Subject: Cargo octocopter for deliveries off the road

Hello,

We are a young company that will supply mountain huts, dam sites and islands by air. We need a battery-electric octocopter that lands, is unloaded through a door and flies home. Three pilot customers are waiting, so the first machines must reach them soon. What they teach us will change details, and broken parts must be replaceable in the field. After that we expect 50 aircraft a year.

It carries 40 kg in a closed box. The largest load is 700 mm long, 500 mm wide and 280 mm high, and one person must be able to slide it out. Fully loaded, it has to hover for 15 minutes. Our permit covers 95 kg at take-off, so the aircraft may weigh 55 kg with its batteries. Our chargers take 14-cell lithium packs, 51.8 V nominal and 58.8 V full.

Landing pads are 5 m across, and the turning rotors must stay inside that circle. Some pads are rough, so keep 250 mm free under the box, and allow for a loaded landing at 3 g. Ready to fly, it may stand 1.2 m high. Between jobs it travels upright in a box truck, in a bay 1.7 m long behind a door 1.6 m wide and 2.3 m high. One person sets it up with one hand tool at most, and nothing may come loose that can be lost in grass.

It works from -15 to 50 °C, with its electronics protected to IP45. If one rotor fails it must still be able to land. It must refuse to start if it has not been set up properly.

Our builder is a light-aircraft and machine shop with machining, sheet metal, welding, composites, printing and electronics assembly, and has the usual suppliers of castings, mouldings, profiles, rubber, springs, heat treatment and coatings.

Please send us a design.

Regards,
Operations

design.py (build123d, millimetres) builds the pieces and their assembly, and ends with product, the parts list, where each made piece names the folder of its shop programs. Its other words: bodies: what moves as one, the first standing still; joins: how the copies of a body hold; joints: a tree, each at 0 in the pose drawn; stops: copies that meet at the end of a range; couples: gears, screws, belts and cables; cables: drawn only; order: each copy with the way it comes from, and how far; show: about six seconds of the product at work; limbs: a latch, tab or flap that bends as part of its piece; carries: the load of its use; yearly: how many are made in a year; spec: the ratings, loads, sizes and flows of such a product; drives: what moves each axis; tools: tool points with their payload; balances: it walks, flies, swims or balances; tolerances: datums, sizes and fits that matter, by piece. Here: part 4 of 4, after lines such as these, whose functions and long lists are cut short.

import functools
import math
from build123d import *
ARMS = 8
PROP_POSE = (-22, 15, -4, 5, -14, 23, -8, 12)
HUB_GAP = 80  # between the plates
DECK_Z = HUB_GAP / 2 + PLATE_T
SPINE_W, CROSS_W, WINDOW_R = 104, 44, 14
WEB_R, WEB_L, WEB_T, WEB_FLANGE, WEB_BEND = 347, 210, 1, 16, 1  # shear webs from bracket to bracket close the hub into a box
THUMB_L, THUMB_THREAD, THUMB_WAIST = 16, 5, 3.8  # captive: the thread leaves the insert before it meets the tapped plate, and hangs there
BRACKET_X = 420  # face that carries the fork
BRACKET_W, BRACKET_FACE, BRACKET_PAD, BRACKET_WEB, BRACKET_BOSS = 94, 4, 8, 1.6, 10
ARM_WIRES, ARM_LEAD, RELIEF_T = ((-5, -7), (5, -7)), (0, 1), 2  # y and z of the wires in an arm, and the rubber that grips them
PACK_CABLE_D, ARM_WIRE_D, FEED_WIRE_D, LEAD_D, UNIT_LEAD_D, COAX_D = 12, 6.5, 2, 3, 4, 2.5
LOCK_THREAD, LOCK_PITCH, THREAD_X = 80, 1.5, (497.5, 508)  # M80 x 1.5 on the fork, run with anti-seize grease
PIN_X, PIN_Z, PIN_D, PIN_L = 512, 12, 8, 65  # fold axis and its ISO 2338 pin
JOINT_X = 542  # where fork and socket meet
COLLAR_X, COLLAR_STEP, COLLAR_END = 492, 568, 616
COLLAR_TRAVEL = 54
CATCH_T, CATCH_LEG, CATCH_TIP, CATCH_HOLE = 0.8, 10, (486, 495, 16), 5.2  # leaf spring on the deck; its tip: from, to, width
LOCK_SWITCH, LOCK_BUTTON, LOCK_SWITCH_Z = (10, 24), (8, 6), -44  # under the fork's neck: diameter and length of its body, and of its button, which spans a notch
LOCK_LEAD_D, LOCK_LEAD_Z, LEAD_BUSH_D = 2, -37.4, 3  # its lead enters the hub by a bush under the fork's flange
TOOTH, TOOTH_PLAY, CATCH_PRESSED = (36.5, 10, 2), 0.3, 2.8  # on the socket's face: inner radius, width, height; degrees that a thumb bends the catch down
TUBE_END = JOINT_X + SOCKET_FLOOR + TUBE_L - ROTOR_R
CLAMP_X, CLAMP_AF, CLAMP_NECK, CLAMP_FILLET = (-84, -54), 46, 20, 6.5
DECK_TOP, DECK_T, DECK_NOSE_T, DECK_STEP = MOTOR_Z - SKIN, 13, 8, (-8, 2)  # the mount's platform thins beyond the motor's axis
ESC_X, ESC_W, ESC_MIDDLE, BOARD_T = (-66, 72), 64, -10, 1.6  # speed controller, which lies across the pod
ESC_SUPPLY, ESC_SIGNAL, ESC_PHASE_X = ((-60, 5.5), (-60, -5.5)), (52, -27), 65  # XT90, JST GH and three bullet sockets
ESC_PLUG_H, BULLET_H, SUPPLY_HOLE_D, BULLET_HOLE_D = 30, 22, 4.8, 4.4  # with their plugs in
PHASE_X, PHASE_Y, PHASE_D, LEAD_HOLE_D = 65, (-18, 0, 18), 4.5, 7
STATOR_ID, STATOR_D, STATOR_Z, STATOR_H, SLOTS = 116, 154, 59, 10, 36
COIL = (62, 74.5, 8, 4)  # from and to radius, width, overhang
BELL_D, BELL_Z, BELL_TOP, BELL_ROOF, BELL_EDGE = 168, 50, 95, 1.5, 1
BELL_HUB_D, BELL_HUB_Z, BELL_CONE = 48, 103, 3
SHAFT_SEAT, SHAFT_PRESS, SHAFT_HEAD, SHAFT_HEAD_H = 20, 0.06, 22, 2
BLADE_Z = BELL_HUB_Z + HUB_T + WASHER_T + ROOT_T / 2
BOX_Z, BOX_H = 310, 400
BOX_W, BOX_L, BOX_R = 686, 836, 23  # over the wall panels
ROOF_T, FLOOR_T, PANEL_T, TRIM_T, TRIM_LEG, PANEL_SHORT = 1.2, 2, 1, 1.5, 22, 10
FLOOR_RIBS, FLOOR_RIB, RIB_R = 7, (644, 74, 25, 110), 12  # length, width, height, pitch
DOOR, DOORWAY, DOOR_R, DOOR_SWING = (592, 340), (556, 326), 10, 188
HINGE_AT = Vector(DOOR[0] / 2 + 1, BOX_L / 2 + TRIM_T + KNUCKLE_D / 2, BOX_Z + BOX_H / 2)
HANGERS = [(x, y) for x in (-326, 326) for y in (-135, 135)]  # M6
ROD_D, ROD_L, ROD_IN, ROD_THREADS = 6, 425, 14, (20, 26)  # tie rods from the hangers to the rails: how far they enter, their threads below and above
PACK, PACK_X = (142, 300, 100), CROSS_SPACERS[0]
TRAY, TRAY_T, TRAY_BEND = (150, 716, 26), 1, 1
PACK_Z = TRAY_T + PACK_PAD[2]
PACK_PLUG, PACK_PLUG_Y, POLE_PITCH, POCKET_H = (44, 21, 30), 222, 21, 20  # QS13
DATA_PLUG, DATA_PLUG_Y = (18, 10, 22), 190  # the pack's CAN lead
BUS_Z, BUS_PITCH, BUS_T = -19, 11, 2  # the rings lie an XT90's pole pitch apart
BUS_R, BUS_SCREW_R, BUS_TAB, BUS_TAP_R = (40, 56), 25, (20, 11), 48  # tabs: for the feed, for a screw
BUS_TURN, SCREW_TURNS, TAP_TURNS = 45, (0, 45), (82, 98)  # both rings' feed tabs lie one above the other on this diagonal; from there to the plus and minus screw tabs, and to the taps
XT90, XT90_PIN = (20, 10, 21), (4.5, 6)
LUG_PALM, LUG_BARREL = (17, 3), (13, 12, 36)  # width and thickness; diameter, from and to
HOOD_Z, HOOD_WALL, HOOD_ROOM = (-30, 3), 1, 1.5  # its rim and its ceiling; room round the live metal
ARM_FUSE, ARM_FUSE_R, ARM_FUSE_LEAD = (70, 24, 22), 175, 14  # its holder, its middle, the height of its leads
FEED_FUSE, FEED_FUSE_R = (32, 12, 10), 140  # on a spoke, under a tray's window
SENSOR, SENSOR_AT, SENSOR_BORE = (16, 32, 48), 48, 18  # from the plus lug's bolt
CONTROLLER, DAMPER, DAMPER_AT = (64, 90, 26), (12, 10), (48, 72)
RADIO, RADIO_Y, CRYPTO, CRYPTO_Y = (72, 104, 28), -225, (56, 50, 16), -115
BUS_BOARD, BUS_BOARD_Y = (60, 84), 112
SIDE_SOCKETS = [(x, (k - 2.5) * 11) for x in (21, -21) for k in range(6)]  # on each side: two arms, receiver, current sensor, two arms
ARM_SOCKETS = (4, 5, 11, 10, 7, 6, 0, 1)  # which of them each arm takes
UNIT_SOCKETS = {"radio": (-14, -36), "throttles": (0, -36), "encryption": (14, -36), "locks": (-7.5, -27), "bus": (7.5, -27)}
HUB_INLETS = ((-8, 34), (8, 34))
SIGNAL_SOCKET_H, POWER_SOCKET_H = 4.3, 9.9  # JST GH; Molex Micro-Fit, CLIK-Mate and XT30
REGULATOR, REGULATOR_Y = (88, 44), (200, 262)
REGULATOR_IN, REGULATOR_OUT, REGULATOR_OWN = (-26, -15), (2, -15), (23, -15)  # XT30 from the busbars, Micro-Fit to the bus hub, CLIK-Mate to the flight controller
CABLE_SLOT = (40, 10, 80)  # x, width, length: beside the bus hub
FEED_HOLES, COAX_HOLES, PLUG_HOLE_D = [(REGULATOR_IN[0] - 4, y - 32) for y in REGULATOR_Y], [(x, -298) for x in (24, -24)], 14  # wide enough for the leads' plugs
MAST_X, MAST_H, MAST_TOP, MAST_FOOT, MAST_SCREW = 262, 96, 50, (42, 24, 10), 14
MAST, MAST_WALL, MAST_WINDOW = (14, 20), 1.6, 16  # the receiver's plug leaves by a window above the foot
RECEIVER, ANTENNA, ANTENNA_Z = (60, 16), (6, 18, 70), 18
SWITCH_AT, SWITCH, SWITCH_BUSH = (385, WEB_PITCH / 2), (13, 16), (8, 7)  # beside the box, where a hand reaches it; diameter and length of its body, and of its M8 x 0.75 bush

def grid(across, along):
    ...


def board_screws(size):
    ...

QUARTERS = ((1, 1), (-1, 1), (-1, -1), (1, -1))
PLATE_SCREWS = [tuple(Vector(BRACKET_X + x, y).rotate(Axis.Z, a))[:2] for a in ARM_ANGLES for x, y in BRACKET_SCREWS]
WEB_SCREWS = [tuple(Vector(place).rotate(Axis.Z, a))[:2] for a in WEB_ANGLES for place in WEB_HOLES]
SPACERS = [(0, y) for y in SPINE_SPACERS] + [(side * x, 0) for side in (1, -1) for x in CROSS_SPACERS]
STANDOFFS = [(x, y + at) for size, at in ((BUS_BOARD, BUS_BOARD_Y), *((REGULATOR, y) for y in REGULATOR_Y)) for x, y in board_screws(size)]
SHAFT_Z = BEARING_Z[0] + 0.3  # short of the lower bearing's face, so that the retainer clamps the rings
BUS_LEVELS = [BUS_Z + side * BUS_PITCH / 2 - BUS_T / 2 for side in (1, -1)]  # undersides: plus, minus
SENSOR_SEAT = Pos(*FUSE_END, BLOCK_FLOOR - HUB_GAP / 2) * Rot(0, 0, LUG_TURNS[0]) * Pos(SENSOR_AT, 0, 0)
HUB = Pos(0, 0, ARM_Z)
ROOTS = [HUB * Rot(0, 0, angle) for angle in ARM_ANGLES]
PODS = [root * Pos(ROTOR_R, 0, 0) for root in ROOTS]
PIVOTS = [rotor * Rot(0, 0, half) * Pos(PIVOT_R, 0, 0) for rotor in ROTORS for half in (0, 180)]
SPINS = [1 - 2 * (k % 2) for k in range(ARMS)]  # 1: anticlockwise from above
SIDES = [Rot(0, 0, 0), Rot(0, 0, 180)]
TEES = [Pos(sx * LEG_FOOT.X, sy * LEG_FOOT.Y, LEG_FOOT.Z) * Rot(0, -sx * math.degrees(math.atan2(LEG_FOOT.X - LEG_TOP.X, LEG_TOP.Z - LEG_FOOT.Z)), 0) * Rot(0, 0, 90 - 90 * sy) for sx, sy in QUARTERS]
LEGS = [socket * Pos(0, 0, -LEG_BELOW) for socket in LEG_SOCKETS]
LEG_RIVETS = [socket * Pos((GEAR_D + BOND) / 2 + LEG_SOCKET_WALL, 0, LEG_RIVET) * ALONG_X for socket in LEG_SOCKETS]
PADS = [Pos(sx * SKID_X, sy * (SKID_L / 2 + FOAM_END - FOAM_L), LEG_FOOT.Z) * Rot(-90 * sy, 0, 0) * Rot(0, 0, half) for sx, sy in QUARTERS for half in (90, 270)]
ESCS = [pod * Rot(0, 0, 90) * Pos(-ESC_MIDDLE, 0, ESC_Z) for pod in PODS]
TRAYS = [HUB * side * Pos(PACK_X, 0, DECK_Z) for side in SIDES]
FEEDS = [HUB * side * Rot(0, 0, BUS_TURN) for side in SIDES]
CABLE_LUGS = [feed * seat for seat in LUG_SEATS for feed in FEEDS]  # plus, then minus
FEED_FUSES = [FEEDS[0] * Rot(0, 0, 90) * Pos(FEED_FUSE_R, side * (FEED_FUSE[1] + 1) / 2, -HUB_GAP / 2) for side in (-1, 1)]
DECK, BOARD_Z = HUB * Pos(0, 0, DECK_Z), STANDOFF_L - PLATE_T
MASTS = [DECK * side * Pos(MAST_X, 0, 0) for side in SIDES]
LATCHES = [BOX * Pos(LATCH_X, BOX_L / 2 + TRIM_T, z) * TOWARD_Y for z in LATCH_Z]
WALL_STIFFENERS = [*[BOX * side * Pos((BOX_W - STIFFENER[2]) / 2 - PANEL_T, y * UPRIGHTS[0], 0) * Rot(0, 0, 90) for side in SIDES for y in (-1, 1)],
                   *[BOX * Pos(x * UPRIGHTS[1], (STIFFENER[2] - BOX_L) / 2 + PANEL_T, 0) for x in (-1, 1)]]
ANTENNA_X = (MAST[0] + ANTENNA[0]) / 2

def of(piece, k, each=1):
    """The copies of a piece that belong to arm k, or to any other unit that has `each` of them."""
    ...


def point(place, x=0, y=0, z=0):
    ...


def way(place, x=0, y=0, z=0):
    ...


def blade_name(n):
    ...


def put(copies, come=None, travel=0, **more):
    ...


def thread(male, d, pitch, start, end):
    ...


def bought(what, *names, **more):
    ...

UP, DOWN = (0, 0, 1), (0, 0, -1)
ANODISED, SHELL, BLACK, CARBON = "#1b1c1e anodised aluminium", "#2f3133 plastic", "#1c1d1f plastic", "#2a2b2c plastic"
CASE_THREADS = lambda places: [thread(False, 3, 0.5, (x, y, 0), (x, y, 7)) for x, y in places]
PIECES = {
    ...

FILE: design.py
    **bought("connector XT90, 2 poles, 90 A", "Arm power socket", "Arm power plug", finish="#e8b81c plastic", grams=7),
    **bought(f"split rubber grommet for a {PLUG_HOLE_D} mm hole", "Deck grommet", material="rubber", finish="black rubber", grams=0.6),
    **bought(f"oblong rubber grommet for a slot {CABLE_SLOT[1]} x {CABLE_SLOT[2]}", "Slot grommet", material="rubber", finish="black rubber", grams=2),
    **bought("cable lug 35 mm2 M8", "Cable lug", material="copper", finish="tin", grams=16),
    **bought("Hall current sensor 400 A, two CAN ports", "Current sensor", finish=BLACK, grams=35),
    **bought("rubber bobbin mount 12 x 10 M3, 60 Shore A, 70 N/mm, 15 N/mm in shear", "Damper", material="rubber NR", finish="black rubber", grams=3,
             threads=[thread(True, 3, 0.5, (0, 0, DAMPER[1]), (0, 0, DAMPER[1] + 6)), thread(False, 3, 0.5, (0, 0, 0), (0, 0, 5))]),
    **bought("flight controller 12 V 3 W with two power inlets with voltage sense, three IMUs, two barometers, two CAN ports, an arming input and eight DShot outputs", "Flight controller", finish="#55585c plastic", grams=120, threads=CASE_THREADS(grid(*DAMPER_AT))),
    **bought("mesh radio 12 V 5 W with fan", "Mesh radio", finish=BLACK, grams=160, threads=CASE_THREADS(board_screws(RADIO)[::3])),
    **bought("encryption module 12 V 1 W", "Encryption module", finish=BLACK, grams=45, threads=CASE_THREADS(board_screws(CRYPTO)[::3])),
    **bought("moving-baseline GNSS receiver with compass 5 V 0.5 W, CAN", "GNSS receiver", finish=BLACK, grams=45),
    **bought("blade antenna 2.4 GHz", "Link antenna", finish=BLACK, grams=10),
}

BODIES, JOINTS, COUPLES, LIMBS, STOPS, JOINS, DRIVES, ARM_STEPS, PROP_STEPS = {"frame": ["Lower plate-1"]}, [], [], [], [], [], [], [], []
UNSCREWED = COLLAR_TRAVEL / LOCK_PITCH * 360

for k, (root, pod) in enumerate(zip(ROOTS, PODS)):
    n, one = k + 1, lambda piece: f"{piece}-{k + 1}"
    out, inward, across, back = way(root, x=1), way(root, x=-1), way(root, y=1), way(root, y=-1)
    inner_rings, outer_rings, bushes, rivets = (of(piece, k, 2) for piece in ("Bearing inner ring", "Bearing outer ring", "Hinge bush", "Tube rivet"))
    arm, rotor = f"arm {n}", f"rotor {n}"

    BODIES[arm] = [*map(one, ("Arm socket", "Cable bush", "Arm tube", "End plug", "Pod grommet", "Pod sleeve", "Notch seal", "Motor mount", "Locating screw, thread lock", "Pod ring", "Lead grommet",
                              "Pod seal", "Speed controller", "Thermal pad", "Board liner", "Heat sink", "Pod cup", "Stator base", "Motor stator", "Bearing spring")),
                   *bushes, *rivets, *outer_rings, *of("Pinch screw, thread lock", k, 2), *of("Board spacer", k, 4), *of("Pod post", k, 4), *of("Cup screw, thread lock", k, 4), *of("Motor screw, thread lock", k, 4)]
    BODIES[f"collar {n}"] = [one("Lock collar"), one("Collar O-ring")]
    BODIES[rotor] = [*map(one, ("Motor bell", "Motor magnet ring", "Rotor shaft", "Bearing spacer", "Shaft retainer", "Retainer screw, thread lock", "Propeller hub", "Propeller cap")),
                     *inner_rings, *of("Propeller screw, thread lock", k, 4), *of("Friction washer", k, 4), *of("Pivot screw", k, 2), *of("Pivot washer", k, 2), *of("Pivot nut", k, 2)]
    LIMBS.append({"name": f"catch {n}", "of": one("Arm catch"), "box": [[0, -BRACKET_W, -1], [CATCH_TIP[1] - BRACKET_X + 1, BRACKET_W, 2]], "at": point(root, BRACKET_X, 0, DECK_Z), "axis": across, "range": [0, CATCH_PRESSED]})
    JOINTS += [
        # the collar clamps the spread arm, and the catch holds the folded one
        {"name": f"fold {n}", "type": "hinge", "on": "frame", "moves": arm, "at": point(root, PIN_X, 0, PIN_Z), "axis": back, "range": [0, 90],
         "after": {f"catch {n}": CATCH_PRESSED, f"lock {n}.turn": UNSCREWED}, "holds_by": [one("Lock collar"), one("Hinge fork")]},
        # a union nut: it turns and slides on the arm, and stays there
        {"name": f"lock {n}", "type": "turn-slide", "on": arm, "moves": f"collar {n}", "at": point(root, COLLAR_X), "axis": out, "range": {"turn": [0, UNSCREWED], "slide": [0, COLLAR_TRAVEL]},
         "after": {f"catch {n}": CATCH_PRESSED}, "holds_by": [one("Arm catch"), one("Lock collar")]},
        {"name": rotor, "type": "hinge", "on": arm, "moves": rotor, "at": point(pod, z=STATOR_Z), "axis": list(UP)}]
    # the fork's thread leads it for the first 12 mm; the rest of the way it is slid
    COUPLES.append({"follows": f"lock {n}.slide", "drive": f"lock {n}.turn", "ratio": LOCK_PITCH / 360, "between": [one("Lock collar"), one("Hinge fork")]})
    STOPS += [{"joint": f"fold {n}", "at": at, "between": [one("Arm socket"), one("Hinge fork")]} for at in (0, 90)]
    STOPS += [{"joint": f"lock {n}.slide", "at": at, "between": [one("Lock collar"), copy]} for at, copy in ((0, one("Arm socket")), (COLLAR_TRAVEL, rivets[0]))]
    DRIVES.append({"joint": rotor, "by": [one("Motor stator"), one("Motor magnet ring")], "rated": 8, "peak": 16, "speed": 12000, "brake": False})  # the propeller takes 7.2 N m in loaded hover, 14 at 2,000 rpm
    for m, letter in zip((2 * k, 2 * k + 1), "ab"):
        BODIES[f"blade {n}{letter}"] = [blade_name(m)]
        JOINTS.append({"name": f"blade {n}{letter}", "type": "hinge", "on": rotor, "moves": f"blade {n}{letter}", "at": point(PIVOTS[m], z=BLADE_Z), "axis": list(UP),
                       "range": [-90, 90], "holds_by": [of("Friction washer", m, 2)[1], blade_name(m)]})
        STOPS += [{"joint": f"blade {n}{letter}", "at": at, "between": [blade_name(m), one("Propeller hub")]} for at in (-90, 90)]

    JOINS += [[one(a), one(b), how] for a, b, how in (
        ("Hinge pin", "Hinge fork", "press"), ("Strain relief grommet", "Hinge fork", "glue"), ("Cable bush", "Arm socket", "press"), ("Arm tube", "Arm socket", "glue"), ("End plug", "Arm tube", "glue"),
        ("Pod grommet", "End plug", "glue"), ("Pod sleeve", "End plug", "glue"), ("Notch seal", "End plug", "glue"), ("Motor mount", "End plug", "clamp"), ("Lead grommet", "Pod ring", "glue"),
        ("Pod seal", "Pod ring", "glue"), ("Heat sink", "Pod cup", "glue"), ("Board liner", "Pod cup", "glue"), ("Board liner", "Heat sink", "glue"), ("Thermal pad", "Heat sink", "glue"),
        ("Lead bush", "Root bracket", "glue"), ("Switch saddle", "Hinge fork", "glue"), ("Lock switch", "Switch saddle", "glue"),
        ("Motor stator", "Stator base", "glue"), ("Motor magnet ring", "Motor bell", "glue"), ("Rotor shaft", "Motor bell", "press"))]
    JOINS += [[copy, one(seat), "press"] for copies, seat in ((bushes, "Arm socket"), (outer_rings[:1], "Stator base"), (inner_rings, "Rotor shaft"), (of("Bracket dowel", k, 2), "Root bracket"),
                                                              (rivets, "Arm tube"), (of("Web nut", k, 3), "Shear web")) for copy in copies]  # the rivets are set and the nuts clinched
    JOINS += [[outer_rings[1], one("Stator base"), "glue"], [one("Arm fuse"), "Belly cover-1", "glue"], [f"Arch boot {('right', 'left')[k % 2]}-{k // 2 + 1}", one("Root bracket"), "glue"]]
    JOINS += [[one("Arm power socket"), bar, "solder"] for bar in ("Busbar-1", "Return busbar-1")]

    ARM_STEPS += [
        {"group": f"bell {n}", "steps": [put(one("Motor bell")), put(one("Motor magnet ring"), DOWN, 30), put(one("Rotor shaft"), UP, 70)]},
        {"group": f"motor {n}", "steps": [put(one("Stator base")), put(one("Motor stator"), UP, 45), put([outer_rings[0], inner_rings[0]], DOWN, 20), put(one("Bearing spacer"), UP, 40),
                                          put(one("Bearing spring"), UP, 12), put([outer_rings[1], inner_rings[1]], UP, 12), put(f"@bell {n}", UP, 50), put(one("Shaft retainer"), DOWN, 12), put(one("Retainer screw, thread lock"), DOWN, 20)]},
        {"group": f"ring {n}", "steps": [put(one("Pod ring")), put([one("Lead grommet"), one("Pod seal")], DOWN, 30)]},
        {"group": f"pod {n}", "steps": [put(one("Motor mount")), put(f"@ring {n}", UP, 30), put(f"@motor {n}", UP, 15), put(of("Motor screw, thread lock", k, 4), DOWN, 100), put(of("Pod post", k, 4), DOWN, 85)]},
        {"group": f"cup {n}", "steps": [put(one("Pod cup")), put(one("Heat sink"), UP, 90), put(one("Board liner"), UP, 80), put(one("Thermal pad"), UP, 80), put(of("Board spacer", k, 4), UP, 80), put(one("Speed controller"), UP, 80)]},
        {"group": f"collar {n}", "steps": [put(one("Lock collar")), put(one("Collar O-ring"), in_place="opened")]},
        {"group": f"socket {n}", "steps": [put(one("Arm socket")), put(bushes[0], across, 20), put(bushes[1], back, 20), put(one("Cable bush"), inward, 50), put(one("Arm tube"), out, 110)]},
        {"group": arm, "steps": [put(one("Root bracket")), put(of("Bracket dowel", k, 2), DOWN, 10), put(one("Lead bush"), out, 12), put(one("Hinge fork"), out, 10), put(one("Strain relief grommet"), inward, 70),
                                 put(of("Fork screw, thread lock", k, 4), out, 140), put(f"@socket {n}", out, 45), put(one("Hinge pin"), back, 80), put(f"@collar {n}", out, 1000),
                                 {"group": f"switch {n}", "steps": [put(one("Switch saddle")), put(one("Lock switch"), out, 30)]}, put(f"@switch {n}", DOWN, 30),
                                 put(one("End plug"), out, 85), put(rivets, back, 30), put(one("Pod grommet"), out, 10), put(one("Pod sleeve"), out, 190), put(one("Notch seal"), out, 60),
                                 put(f"@pod {n}", out, 70), put([one("Locating screw, thread lock"), *of("Pinch screw, thread lock", k, 2)], back, 120), put(f"@cup {n}", DOWN, 75),
                                 put(of("Cup screw, thread lock", k, 4), DOWN, 20)]},
        put(f"@{arm}", UP, 100), put(of("Lower plate screw, thread lock", k, 4), DOWN, 14)]
    washers = of("Friction washer", k, 4)
    PROP_STEPS += [
        {"group": f"propeller {n}", "steps": [put(one("Propeller hub")), put(washers[::2], UP, 15), put([blade_name(2 * k), blade_name(2 * k + 1)], UP, 50), put(washers[1::2], UP, 15),
                                              put(one("Propeller cap"), UP, 10), put(of("Pivot screw", k, 2), UP, 35), put(of("Pivot washer", k, 2), DOWN, 40), put(of("Pivot nut", k, 2), DOWN, 40)]},
        put(f"@propeller {n}", UP, 45), put(of("Propeller screw, thread lock", k, 4), UP, 35)]

JOINTS += [{"name": "door", "type": "hinge", "on": "frame", "moves": "door", "at": list(HINGE_AT), "axis": list(DOWN), "range": [0, DOOR_SWING], "after": {"latch 1": 90, "latch 2": 90}, "holds_by": "hand"},
           *[{"name": f"latch {n}", "type": "hinge", "on": "frame", "moves": f"latch {n}", "at": point(place), "axis": [0, 1, 0], "holds_by": [f"Latch base-{n}", f"Latch bar-{n}"]} for n, place in enumerate(LATCHES, 1)]]
BODIES |= {"door": ["Box door-1", "Hinge door leaf-1", "Door pull-1", *of("Door stiffener", 0, 2)], "latch 1": ["Latch bar-1"], "latch 2": ["Latch bar-2"]}
STOPS += [{"joint": "door", "at": 0, "between": ["Box door-1", "Door frame-1"]}, {"joint": "door", "at": DOOR_SWING, "between": ["Hinge door leaf-1", "Hinge fixed leaf-1"]}]

WALLS = ["Side panel-1", "Door frame-1", "Side panel-2", "Front panel-1"]  # anticlockwise from +x
for q in range(4):
    n = q + 1
    skid, halves = f"Skid tube-{(1, 2, 2, 1)[q]}", of("Skid pad", q, 2)
    JOINS += [[f"Leg tube-{n}", f"Leg socket-{n}", "glue"], [f"Leg rivet-{n}", f"Leg tube-{n}", "press"],  # a broken leg is drawn out of its warmed socket; the rivet is set
              [f"Skid tee-{n}", f"Leg tube-{n}", "clamp"], [f"Skid tee-{n}", skid, "clamp"], [*halves, "glue"], *[[half, skid, "glue"] for half in halves],
              *[[f"{piece}-{n}", "Canopy-1", "glue"] for piece in ("Canopy lug", "Main rim seal", "Corner rim seal")], [f"Lug insert-{n}", f"Canopy lug-{n}", "press"],  # the insert is melted in
              [WALLS[q], "Box floor-1", "glue"], [WALLS[q], "Box roof-1", "glue"], [f"Corner trim-{n}", WALLS[q], "glue"], [f"Corner trim-{n}", WALLS[n % 4], "glue"]]
for n in (1, 2):
    JOINS += [[f"Feed fuse-{n}", "Lower plate-1", "glue"], [f"Pack data socket-{n}", f"Battery stop-{2 * n - 1}", "glue"], *[[pad, f"Battery tray-{n}", "glue"] for pad in of("Battery pad", n - 1, 2)],
              [f"Latch base-{n}", "Corner trim-2", "glue"], [f"Door stiffener-{n}", "Box door-1", "glue"], [f"Pack socket-{n}", f"Battery stop-{2 * n - 1}", "glue"],
              [f"Current sensor-{n}", f"Terminal block-{n}", "glue"], [f"GNSS receiver-{n}", f"Antenna mast-{n}", "glue"], [f"Link antenna-{n}", f"Antenna mast-{n}", "glue"],
              *[[strap, f"Battery pack-{n}", "tie"] for strap in of("Battery strap", n - 1, 2)], *[[strap, f"Battery tray-{n}", "tie"] for strap in of("Battery strap", n - 1, 2)]]  # buckled
JOINS += [[f"Wall stiffener-{n + 1}", WALLS[(0, 2, 3)[n // 2]], "glue"] for n in range(len(WALL_STIFFENERS))]
JOINS += [["Belly cover-1", "Lower plate-1", "glue"], ["Threshold-1", "Box floor-1", "glue"]]  # both in a bed of elastic sealant; ASA to ASA is solvent-welded
JOINS += [["Door pull-1", "Box door-1", "glue"], ["Hinge fixed leaf-1", "Corner trim-1", "glue"], ["Hinge door leaf-1", "Box door-1", "glue"], *[[copy, "Upper plate-1", "press"] for copy in of("Board standoff", 0, len(STANDOFFS))]]  # the standoffs are clinched

OUTWARD = [(1, 0, 0), (0, 1, 0), (-1, 0, 0), (0, -1, 0)]
LEG_DOWN, SPACER_SCREWS = [way(place, z=-1) for place in LEGS], of("Spacer screw, thread lock", 0, 2 * len(SPACERS))
ORDER = [
    put("Lower plate-1"), *[{"group": f"web {k + 1}", "steps": [put(f"Shear web-{k + 1}"), put(of("Web nut", k, 3), DOWN, 10)]} for k in range(ARMS)],
    *[put(f"@web {k + 1}", UP, 10) for k in range(ARMS)], put(of("Web rivet", 0, len(WEB_SCREWS)), DOWN, 10), put("Belly cover-1", DOWN, 10),
    put(of("Leg socket", 0, 4), UP, 90), put(of("Lower plate screw, thread lock", ARMS // 2, 8), DOWN, 14),
    put(of("Box hanger", 0, 4), DOWN, 10), put(of("Hanger screw, thread lock", 0, 4), UP, 100), put("Safety switch-1", UP, 100), put("Switch nut-1", DOWN, 20),
    # the sockets are soldered to the bare rings in a jig, before these come near the printed holder
    {"group": "rings", "steps": [put("Busbar-1"), *[put(f"Arm power socket-{k + 1}", way(root, x=1), 30) for k, root in enumerate(ROOTS)], put("Return busbar-1", DOWN, 15)]},
    put(["Busbar holder-1", *of("Terminal block", 0, 2)], UP, 90), put(of("Holder screw", 0, 2) + of("Block screw", 0, 4), DOWN, 14), put(of("Lug nut", 0, 6), UP, 45),
    put("@rings", UP, 90), put(of("Busbar screw", 0, 4), UP, 45), *[put(f"Arm power plug-{k + 1}", way(root, x=1), 30) for k, root in enumerate(ROOTS)],
    put("Busbar hood-1", UP, 40), put(of("Hood screw", 0, 2), UP, 14), put(of("Feed fuse", 0, 2) + of("Arm fuse", 0, ARMS), UP, 90),
    *[put(f"Cable lug-{n}", path=[[36 * c for c in way(CABLE_LUGS[n - 1], x=1)], [0, 0, 90]]) for n in (3, 4)], put(of("Current sensor", 0, 2), UP, 90),
    *ARM_STEPS,
    *[step for q, rivet in enumerate(LEG_RIVETS) for step in (put(f"Leg tube-{q + 1}", LEG_DOWN[q], 180), put(f"Leg rivet-{q + 1}", way(rivet, z=1), 30))],
    {"group": "deck", "steps": [put("Upper plate-1"), put(of("Deck grommet", 0, 4) + of("Slot grommet", 0, 2), UP, 8), put(of("Hub spacer", 0, len(SPACERS)), DOWN, 10), put(SPACER_SCREWS[len(SPACERS):], UP, 14),
                                put(of("Board standoff", 0, len(STANDOFFS)), DOWN, 12), put(["Bus hub-1", *of("Regulator", 0, 2)], UP, 10), put(of("Board screw, thread lock", 0, len(STANDOFFS)), UP, 10),
                                {"group": "controller", "steps": [put("Flight controller-1"), put(of("Damper", 0, 4), DOWN, 10)]}, put(["@controller"], UP, 15),
                                put(["Mesh radio-1", "Encryption module-1", *of("Antenna mast", 0, 2)], UP, 50), put(of("Unit screw, thread lock", 0, 8) + of("Mast screw", 0, 4), DOWN, 14),
                                put(of("GNSS receiver", 0, 2), UP, 10), put("Link antenna-1", OUTWARD[0], 30), put("Link antenna-2", OUTWARD[2], 30)]},
    put("@deck", UP, 100), put(SPACER_SCREWS[:len(SPACERS)], DOWN, 14),
    *[step for k in (0, 1) for step in (
        {"group": f"tray {k + 1}", "steps": [put(f"Battery tray-{k + 1}"), put(of("Battery stop", k, 2) + of("Battery pad", k, 2), UP, 30), put(of("Stop screw", k, 4), DOWN, 14), put([f"Pack socket-{k + 1}", f"Pack plug-{k + 1}"], UP, 35),
                                             put([f"Pack data socket-{k + 1}", f"Pack data plug-{k + 1}"], UP, 35)]},
        put(f"@tray {k + 1}", UP, 130))],
    put(of("Arm catch", 0, ARMS), UP, 15),
    put(of("Upper plate screw, thread lock", 0, len(PLATE_SCREWS)) + of("Leg socket screw, thread lock", 0, 8) + of("Web screw, thread lock", 0, len(WEB_SCREWS)), UP, 14),
    # fuses, plus leads and lids go in through the trays' windows of the closed hub, as they do in service
    put(of("Main fuse", 0, 2), UP, 130), *[put(f"Cable lug-{n}", path=[[0, 0, 30], [-10 * c for c in way(CABLE_LUGS[n - 1], x=1)], [0, 0, 100]]) for n in (1, 2)], put(of("Lug screw", 0, 6), UP, 130),
    *[put(f"Terminal lid-{n}", path=[[0, 0, 20], list((SIDES[n - 1] * Pos(28, 12, 0)).position), [0, 0, 100]]) for n in (1, 2)], put(of("Lid screw", 0, 4), UP, 100),
    put(of("Arch boot right", 0, 4) + of("Arch boot left", 0, 4), UP, 110),
    *[put(f"Skid tee-{q + 1}", LEG_DOWN[q], 75) for q in range(4)], put(of("Skid tube", 0, 2), OUTWARD[1], 1200),
    *[step for q, place in enumerate(TEES) for step in (put(of("Tee screw", q, 3), way(place, x=1), 45), put(of("Tee nut", q, 3), way(place, x=-1), 30))],
    *[put(f"Skid pad-{n}", way(place, x=1), 30) for n, place in enumerate(PADS, 1)],
    {"group": "box", "steps": [put("Box floor-1"), put("Threshold-1", UP, 30), put(WALLS, UP, 25), *[put(f"Corner trim-{q + 1}", (*QUARTERS[q], 0), 40) for q in range(4)],
                               put(of("Wall stiffener", 0, len(WALL_STIFFENERS)), UP, 380), put("Box roof-1", UP, 30), put(of("Roof grommet", 0, 4), UP, 8)]},
    # washers and jam nuts come in by the doorway, and the rods are run up through them
    put("@box", path=[[0, 0, -10], [0, 1000, 0]]),
    *[put(f"{piece}-{n}", path=[[0, 0, -60], [-x / 4, 0, 0], [0, BOX_L, 0]]) for piece in ("Rod washer", "Jam nut, thread lock") for n, (x, _) in enumerate(HANGERS, 1)],
    put(of("Tie rod", 0, 4), DOWN, ROD_L), put(of("Cargo rail", 0, 2), DOWN, 20), put(of("Rail nut", 0, 4), DOWN, 20),
    {"group": "door", "steps": [put("Box door-1"), put(of("Door stiffener", 0, 2), OUTWARD[3], 10), put("Door pull-1", OUTWARD[1], 10)]}, put("@door", OUTWARD[1], 25),
    put(["Hinge fixed leaf-1", "Hinge door leaf-1"], OUTWARD[1], 10), *[put([f"Latch base-{n}", f"Latch bar-{n}"], OUTWARD[1], 15) for n in (1, 2)],
    *PROP_STEPS,
    put(of("Battery pack", 0, 2), UP, 130), put(of("Battery strap", 0, 4), in_place="tied"),
    {"group": "canopy", "steps": [put("Canopy-1"), *[step for q in range(4) for step in ({"group": f"lug {q + 1}", "steps": [put(f"Canopy lug-{q + 1}"), put(f"Lug insert-{q + 1}", UP, 20)]}, put(f"@lug {q + 1}", DOWN, 40))],
                                  put(of("Main rim seal", 0, 4) + of("Corner rim seal", 0, 4), DOWN, 20)]},
    put("@canopy", UP, 260), *[put(f"Canopy thumb screw-{q + 1}", path=[[0, 0, -THUMB_L - 7], [60 * c for c in OUTWARD[q]]]) for q in range(4)],
]

# ---------------------------------------------------------------- harness
RED_WIRE, BLACK_WIRE, LEAD = "#b3241a rubber", "#141414 rubber", "#5a5c5e rubber"
PLUS_X, MINUS_X, PLUS_Y, MINUS_Y = (1, 0, 0), (-1, 0, 0), (0, 1, 0), (0, -1, 0)
BOARD_TOP, UNDER_DECK = DECK_Z + BOARD_Z + BOARD_T, HUB_GAP / 2 - 14
CABLES = []


def cable(d, finish, *through):
    CABLES.append({"d": d, "finish": finish, "through": [list(stop) for stop in through]})


def via(place, at, along, body="frame"):
    return body, point(place, *at), way(place, *along)


def hub_lead(socket, *onward, d=LEAD_D):
    """From a side socket of the bus hub, over the board's edge and down through the slot beside it."""
    x, y = socket[0], BUS_BOARD_Y + socket[1]
    slot, top = math.copysign(CABLE_SLOT[0], x), BOARD_TOP + SIGNAL_SOCKET_H
    toward = Vector(onward[0][1][0] - slot, onward[0][1][1] - y).normalized()
    cable(d, LEAD, via(HUB, (x, y, top), UP), via(HUB, ((x + slot) / 2, y, top + 12), (x, 0, 0)), via(HUB, (slot, y, top), DOWN), via(HUB, (slot, y, HUB_GAP / 2 - 3), DOWN),
          via(HUB, Vector(slot, y, UNDER_DECK) + toward * 12, toward), *onward)


def unit_lead(name, *onward):
    x, y = UNIT_SOCKETS[name]
    cable(UNIT_LEAD_D, LEAD, via(HUB, (x, BUS_BOARD_Y + y, BOARD_TOP + SIGNAL_SOCKET_H), UP), *onward)

# each arm: two power wires and a throttle lead pass under the hinge pin and lie in the tube with 65 mm of slack, of which the fold takes 45; plus starts with its fuse;
# in the pod all leads are long enough to lower the cup and unplug them
for k, (root, pod, esc_at, socket_at) in enumerate(zip(ROOTS, PODS, ESCS, [SIDE_SOCKETS[n] for n in ARM_SOCKETS])):
    arm = f"arm {k + 1}"
    through_arm = lambda y, z: (via(root, (BRACKET_X - 60, y, z), PLUS_X), via(root, (PIN_X - 30, y, z), PLUS_X), via(root, (JOINT_X + 10, y, z), PLUS_X, arm),
                                *[via(root, (JOINT_X + 95 * n, y + 18 * (-1) ** n, z), PLUS_X, arm) for n in range(1, 10)], via(pod, (TUBE_END, y, z), PLUS_X, arm),
                                via(pod, (CLAMP_X[1] + 2, y, z), PLUS_X, arm))
    plug_end, fuse_z = BUS_R[1] + 2 * XT90[0], ARM_FUSE_LEAD - DECK_Z
    fuse_ends = [via(root, (ARM_FUSE_R + end * ARM_FUSE[0] / 2, 0, fuse_z), PLUS_X) for end in (-1, 1)]
    cable(ARM_WIRE_D, RED_WIRE, via(root, (plug_end, 0, BUS_Z + BUS_PITCH / 2), PLUS_X), fuse_ends[0])
    past_fuse = [via(root, (plug_end, 0, BUS_Z - BUS_PITCH / 2), PLUS_X), *[via(root, (ARM_FUSE_R + end * ARM_FUSE[0] / 2, -(ARM_FUSE[1] + ARM_WIRE_D) / 2, fuse_z), PLUS_X) for end in (-1, 1)],
                 via(root, (BRACKET_X - 135, -2, -6), (8, 1, 1))]
    for finish, start, lie, loop, (x, y) in zip((RED_WIRE, BLACK_WIRE), (fuse_ends[1:], past_fuse), ARM_WIRES, (-5.5, 5.5), ESC_SUPPLY):
        cable(ARM_WIRE_D, finish, *start, *through_arm(*lie), via(pod, (loop - 22, lie[0] + 5, 4), (3, -1, 2), arm), via(pod, (loop, -27, 19), MINUS_Y, arm), via(esc_at, (x, y, BOARD_T + ESC_PLUG_H), DOWN, arm))
    # the lock switch's lead shares the throttle lead's plug on the bus hub
    hub_lead((socket_at[0], socket_at[1] - LEAD_D), via(root, (250, 0, 10), PLUS_X), *[via(root, (x, 0, LOCK_LEAD_Z), PLUS_X) for x in (BRACKET_X - 20, BRACKET_X + 26)],
             via(root, (COLLAR_X - LOCK_BUTTON[1] - LOCK_SWITCH[1], 0, LOCK_SWITCH_Z), PLUS_X), d=LOCK_LEAD_D)
    hub_lead(socket_at, via(root, (250, 0, 16), PLUS_X), *through_arm(*ARM_LEAD), via(pod, (-10, 30, 14), (1, 1, 0), arm), via(esc_at, (*ESC_SIGNAL, 30), DOWN, arm),
             via(esc_at, (*ESC_SIGNAL, BOARD_T + SIGNAL_SOCKET_H), DOWN, arm))
    for n, y in enumerate(PHASE_Y):
        cable(PHASE_D, BLACK_WIRE, via(esc_at, (ESC_PHASE_X, -y, BOARD_T + BULLET_H), UP, arm), via(pod, (46 + 6 * n, 58 + 6 * n, 6 + 5 * n), (1, -1, 0), arm), via(pod, (PHASE_X, y, DECK_TOP - 12), UP, arm),
              via(pod, (PHASE_X, y, STATOR_Z - COIL[3]), UP, arm))

for n, (side, tray_at, y) in enumerate(zip(SIDES, TRAYS, REGULATOR_Y)):
    # a pack's two cables: to its plug, and from the socket to the terminal block; plus passes through the current sensor to its fuse. They lie side by side and cross once,
    # so that their fields cancel at the compasses
    plus, minus, barrel, sensor_at = CABLE_LUGS[n], CABLE_LUGS[n + 2], (LUG_BARREL[2], 0, LUG_BARREL[0] / 2), FEEDS[n] * SENSOR_SEAT
    for way_out, finish, onward in ((-1, RED_WIRE, [via(plus, (SENSOR_AT + SENSOR[0] / 2 + 8, *barrel[1:]), MINUS_X), via(plus, barrel, MINUS_X)]),
                                    (1, BLACK_WIRE, [via(HUB * side, (120, 192, -19), (-3, -4, 0)), via(HUB * side, (106, 152, -19), MINUS_Y), via(minus, barrel, MINUS_X)])):
        x = way_out * POLE_PITCH / 2
        cable(PACK_CABLE_D, finish, via(tray_at, (way_out * PACK_CABLE_D / 2, PACK[1] / 2, PACK_Z + PACK[2] - 8), PLUS_Y), via(tray_at, (x, PACK_PLUG_Y - 3 * PACK_CABLE_D - 1, PACK_Z + PACK[2] - 8), PLUS_Y),
              via(tray_at, (x, PACK_PLUG_Y, TRAY_T + 2 * PACK_PLUG[2]), DOWN))
        cable(PACK_CABLE_D, finish, via(tray_at, (x, PACK_PLUG_Y, TRAY_T), DOWN), via(tray_at, (x, PACK_PLUG_Y, -6), DOWN), *onward)
    # its cell monitor: to its plug, and from the socket to the current sensor's second port
    cable(LEAD_D, LEAD, via(tray_at, (0, PACK[1] / 2, PACK_Z + PACK[2] - 35), PLUS_Y), via(tray_at, (0, DATA_PLUG_Y, TRAY_T + 2 * DATA_PLUG[2]), DOWN))
    cable(LEAD_D, LEAD, via(tray_at, (0, DATA_PLUG_Y, TRAY_T), DOWN), via(tray_at, (0, DATA_PLUG_Y, -6), DOWN), via(sensor_at, (SENSOR[0] / 2 + 12, -8, SENSOR[2] + 14), MINUS_X), via(sensor_at, (0, -8, SENSOR[2]), DOWN))
    # a regulator: fed from both busbars, plus through a fuse near its tap; one 12 V to the bus hub, and one of its own, with the packs' voltage, to the flight controller
    inlet, outlet, top, (x0, y0), tap = REGULATOR_IN, REGULATOR_OUT, BOARD_TOP + POWER_SOCKET_H, FEED_HOLES[n], FEEDS[0] * Rot(0, 0, TAP_TURNS[n])
    fuse_ends = [via(FEED_FUSES[n], (end * FEED_FUSE[0] / 2, 0, FEED_FUSE[2] / 2), PLUS_X) for end in (-1, 1)]
    cable(FEED_WIRE_D, RED_WIRE, *[via(tap, (BUS_TAP_R, 0, z), UP) for z in (BUS_LEVELS[0] + BUS_T, HOOD_Z[1] + 3)], via(tap, (BUS_R[1] + 6, 0, HOOD_Z[1] + 12), PLUS_X), fuse_ends[0])
    under_hood = [via(tap, (BUS_TAP_R, 0, BUS_LEVELS[1]), DOWN), via(tap, (BUS_R[1], 0, HOOD_Z[0] - 4), PLUS_X), via(FEED_FUSES[n], (0, 0, FEED_FUSE[2] + 3), PLUS_X)]
    for dx, finish, start in ((-1.5, RED_WIRE, fuse_ends[1:]), (1.5, BLACK_WIRE, under_hood)):
        cable(FEED_WIRE_D, finish, *start, via(FEED_FUSES[n], (FEED_FUSE[0] + 6, dx, 30), UP), via(HUB, (x0 - 30 + dx, y0 - 14, 12), (2, 1, 0)), via(HUB, (x0 + dx, y0, UNDER_DECK + 6), UP), via(HUB, (x0 + dx, y0, top), UP),
              via(HUB, ((x0 + inlet[0]) / 2 + dx, (y0 + y + inlet[1]) / 2, top + 9), PLUS_Y), via(HUB, (inlet[0] + dx, y + inlet[1], top), DOWN))
    own, x = REGULATOR_OWN, (1 - 2 * n) * CONTROLLER[0] / 4
    cable(UNIT_LEAD_D, LEAD, via(HUB, (own[0], y + own[1], top), UP), via(HUB, (own[0] - 8 * n, y + own[1] - 40, top + 42 + 6 * n), MINUS_Y),
          via(DECK, (x, CONTROLLER[1] / 2 + 12, DAMPER[1] + CONTROLLER[2] + 24), MINUS_Y), via(DECK, (x, CONTROLLER[1] / 2 - 12, DAMPER[1] + CONTROLLER[2]), DOWN))
    x, y1 = HUB_INLETS[n][0], BUS_BOARD_Y + HUB_INLETS[n][1]
    cable(LEAD_D, LEAD, via(HUB, (outlet[0], y + outlet[1], top), UP), via(HUB, ((outlet[0] + x) / 2, (y + outlet[1] + y1) / 2, top + 20 + 8 * n), MINUS_Y), via(HUB, (x, y1, top), DOWN))
    # receiver, current sensor and link antenna of this side
    hub_lead(SIDE_SOCKETS[6 * n + 2], via(MASTS[n], (-30, CROSS_W - 10, UNDER_DECK - DECK_Z - 4), PLUS_X), via(MASTS[n], (0, CROSS_W - 14, 0), UP),
             via(MASTS[n], (0, MAST[1] / 2 + 2, MAST_FOOT[2] + 6), MINUS_Y), via(MASTS[n], (0, 0, MAST_FOOT[2] + MAST_WINDOW + 2), UP), via(MASTS[n], (0, 0, MAST_H), UP))
    hub_lead(SIDE_SOCKETS[6 * n + 3], via(sensor_at, (-16, 8, SENSOR[2] + 16), PLUS_X), via(sensor_at, (0, 8, SENSOR[2]), DOWN))
    x0, y0 = COAX_HOLES[n]
    x = math.copysign(MAST_X + ANTENNA_X, x0)
    cable(COAX_D, BLACK_WIRE, via(DECK, (x0, RADIO_Y - RADIO[1] / 2, 14), MINUS_Y), via(DECK, (x0, y0, 3), DOWN), via(DECK, (x0, y0, -5), DOWN),
          via(HUB, (x * 0.7, y0 * 0.55, UNDER_DECK - 4), (x, -y0, 0)), via(DECK, (x, -CROSS_W + 12, -6), UP), via(DECK, (x, -ANTENNA[1] / 2, ANTENNA_Z + 8), PLUS_Y))

# the bus hub's leads to the units on the deck, the safety switch's to the controller, and the link from controller to encryption module to radio
BESIDE, CONTROLLER_SOCKET = CONTROLLER[0] / 2 + 10, lambda x, z: via(DECK, (x, CONTROLLER[1] / 2, DAMPER[1] + z), MINUS_Y)
for name, z in (("throttles", 12), ("locks", 20), ("bus", 20)):
    unit_lead(name, CONTROLLER_SOCKET(UNIT_SOCKETS[name][0], z))
unit_lead("encryption", via(DECK, (BESIDE, CONTROLLER[1] / 2 - 5, 18), MINUS_Y), via(DECK, (BESIDE, -CONTROLLER[1] / 2, 4), MINUS_Y), via(DECK, (18, CRYPTO_Y + CRYPTO[1] / 2, 8), MINUS_Y))
unit_lead("radio", via(DECK, (-BESIDE, CONTROLLER[1] / 2 - 5, 18), MINUS_Y), via(DECK, (-BESIDE, CRYPTO_Y - CRYPTO[1] / 2, 4), MINUS_Y), via(DECK, (-22, RADIO_Y + RADIO[1] / 2, 12), MINUS_Y))
cable(LEAD_D, LEAD, via(HUB, (*SWITCH_AT, SWITCH[1] - HUB_GAP / 2), UP), via(HUB, (WEB_R, SWITCH_AT[1], 0), MINUS_X), via(HUB, (CABLE_SLOT[0] + 40, BUS_BOARD_Y - 40, UNDER_DECK - 6), MINUS_X),
      *[via(DECK, (CABLE_SLOT[0], BUS_BOARD_Y - 34, z), UP) for z in (-5, 12)], CONTROLLER_SOCKET(24, 20))
cable(UNIT_LEAD_D, LEAD, via(DECK, (0, -CONTROLLER[1] / 2, DAMPER[1] + 10), MINUS_Y), via(DECK, (0, CRYPTO_Y + CRYPTO[1] / 2, 8), MINUS_Y))
cable(UNIT_LEAD_D, LEAD, via(DECK, (0, CRYPTO_Y - CRYPTO[1] / 2, 8), MINUS_Y), via(DECK, (0, RADIO_Y + RADIO[1] / 2, 12), MINUS_Y))

LATCHES_AT = lambda angle: {"latch 1": angle, "latch 2": angle}
EACH_ARM = lambda joint, value: {joint.format(k + 1): value for k in range(ARMS)}
SHOW = [{"move": LATCHES_AT(90), "seconds": 0.2}, {"move": {"door": 110}, "seconds": 0.6}, {"move": {"door": 0}, "seconds": 0.5}, {"move": LATCHES_AT(0), "seconds": 0.2},
        {"move": {f"rotor {k + 1}": spin * 5 * 360 - pose for k, (spin, pose) in enumerate(zip(SPINS, PROP_POSE))}, "seconds": 3, "steady": True},
        {"move": EACH_ARM("blade {}a", 90) | EACH_ARM("blade {}b", -90) | EACH_ARM("catch {}", CATCH_PRESSED), "seconds": 0.4}, {"move": EACH_ARM("lock {}.turn", UNSCREWED), "seconds": 0.5},
        {"move": EACH_ARM("fold {}", 90), "seconds": 1.1}, {"move": EACH_ARM("catch {}", 0), "seconds": 0.2}]

product = {
    "name": "Heavy-lift cargo octocopter drone",
    "yearly": 50,
    "pieces": PIECES,
    "bodies": BODIES,
    "joins": JOINS,
    "joints": JOINTS,
    "couples": COUPLES,
    "limbs": LIMBS,
    "stops": STOPS,
    "drives": DRIVES,
    "tools": [{"on": "Box floor-1", "at": [0, 0, BOX_Z + FLOOR_T + FLOOR_RIB[2]], "payload_kg": 40}],
    "carries": [{"on": ["Box floor-1"], "newtons": 392}],
    "balances": True,  # it flies
    "tolerances": {"Rotor shaft": {"features": [{"at": [(SHAFT_SEAT + SHAFT_PRESS) / 2, 0, BELL_HUB_Z - SHAFT_Z], "size": "h5"}]},  # the press fit stays tight in a hot motor
                   "Motor bell": {"features": [{"at": [SHAFT_SEAT / 2, 0, BELL_HUB_Z - BELL_Z], "size": "H6"}]}},
    # Rails. 51.8 V (58.8 V full): two 14S packs in parallel, each 95 A in loaded hover and 272 A at full thrust, by 35 mm2 cables and a 300 A QS13 to the two busbars, each plus through a 300 A fuse.
    #   Two regulators, each with a 3 A fuse near its tap, and each with two converters. Controller's 12 V: one converter of each, 0.25 A, by its own lead to one of the controller's two inlets; nothing else is on it.
    #   Loads' 12 V: the other two, 1 A, joined by diodes on the bus hub; radio and encryption module lie behind a fast current limit of 0.7 A.  5 V: the bus hub's converter, 0.4 A, with a resettable fuse for each sensor.
    # Charge: each regulator gives the controller the bus voltage (1 to 21), and each pack its cell voltages, temperature and charge by CAN. The controller arms only with both packs reporting, warns at 3.6 V a cell and lands at 3.4.
    # Each motor: three 4.5 mm leads on bullet plugs from the speed controller under it (41 A in hover, 92 A at peak); that takes two 8 mm2 wires with an XT90 at each end (24 and 68 A),
    #   plus through the arm's own 80 A fuse, and its own throttle lead (DShot and return) from the flight controller by the bus hub into an optocoupler. The arms share no signal,
    #   so that a short or a break stops one rotor of eight. The motors are sensorless and have no brake.
    # Radio with its fan, and encryption module: 12 V from the bus hub, data from the flight controller, coax to both antennas.
    # Receivers and current sensors: 5 V from the bus hub, and a CAN bus for each side, ended in the controller and the receiver. Each kind of lead has a plug of its own family or number of poles.
    # Compasses: the packs' paired cables give them 1.4 uT across in loaded hover. In flight the heading comes from the two receivers, 524 mm apart, and the compasses check it.
    # Lock switches: all eight in series through the bus hub to the controller's arming input, so that an open collar or a broken lead bars arming. In flight it only warns.
    # Safety switch: to the flight controller, which sends no throttle until it has been pressed, and ignores it in flight. The stop is on the pilot's remote; without throttle frames a bridge turns off.
    "cables": CABLES,
    "order": ORDER,
    "show": SHOW,
    "spec": {"grams": 55000, "volts": 51.8, "watts": 10000, "run_hours": 0.25, "ip": 45, "use": "aircraft, outdoor", "celsius": [-15, 50], "rpm": 2000,
             "loads": [{"on": "Propeller hub-1", "newtons": 240, "way": list(UP)}]},  # a rotor's full thrust
}
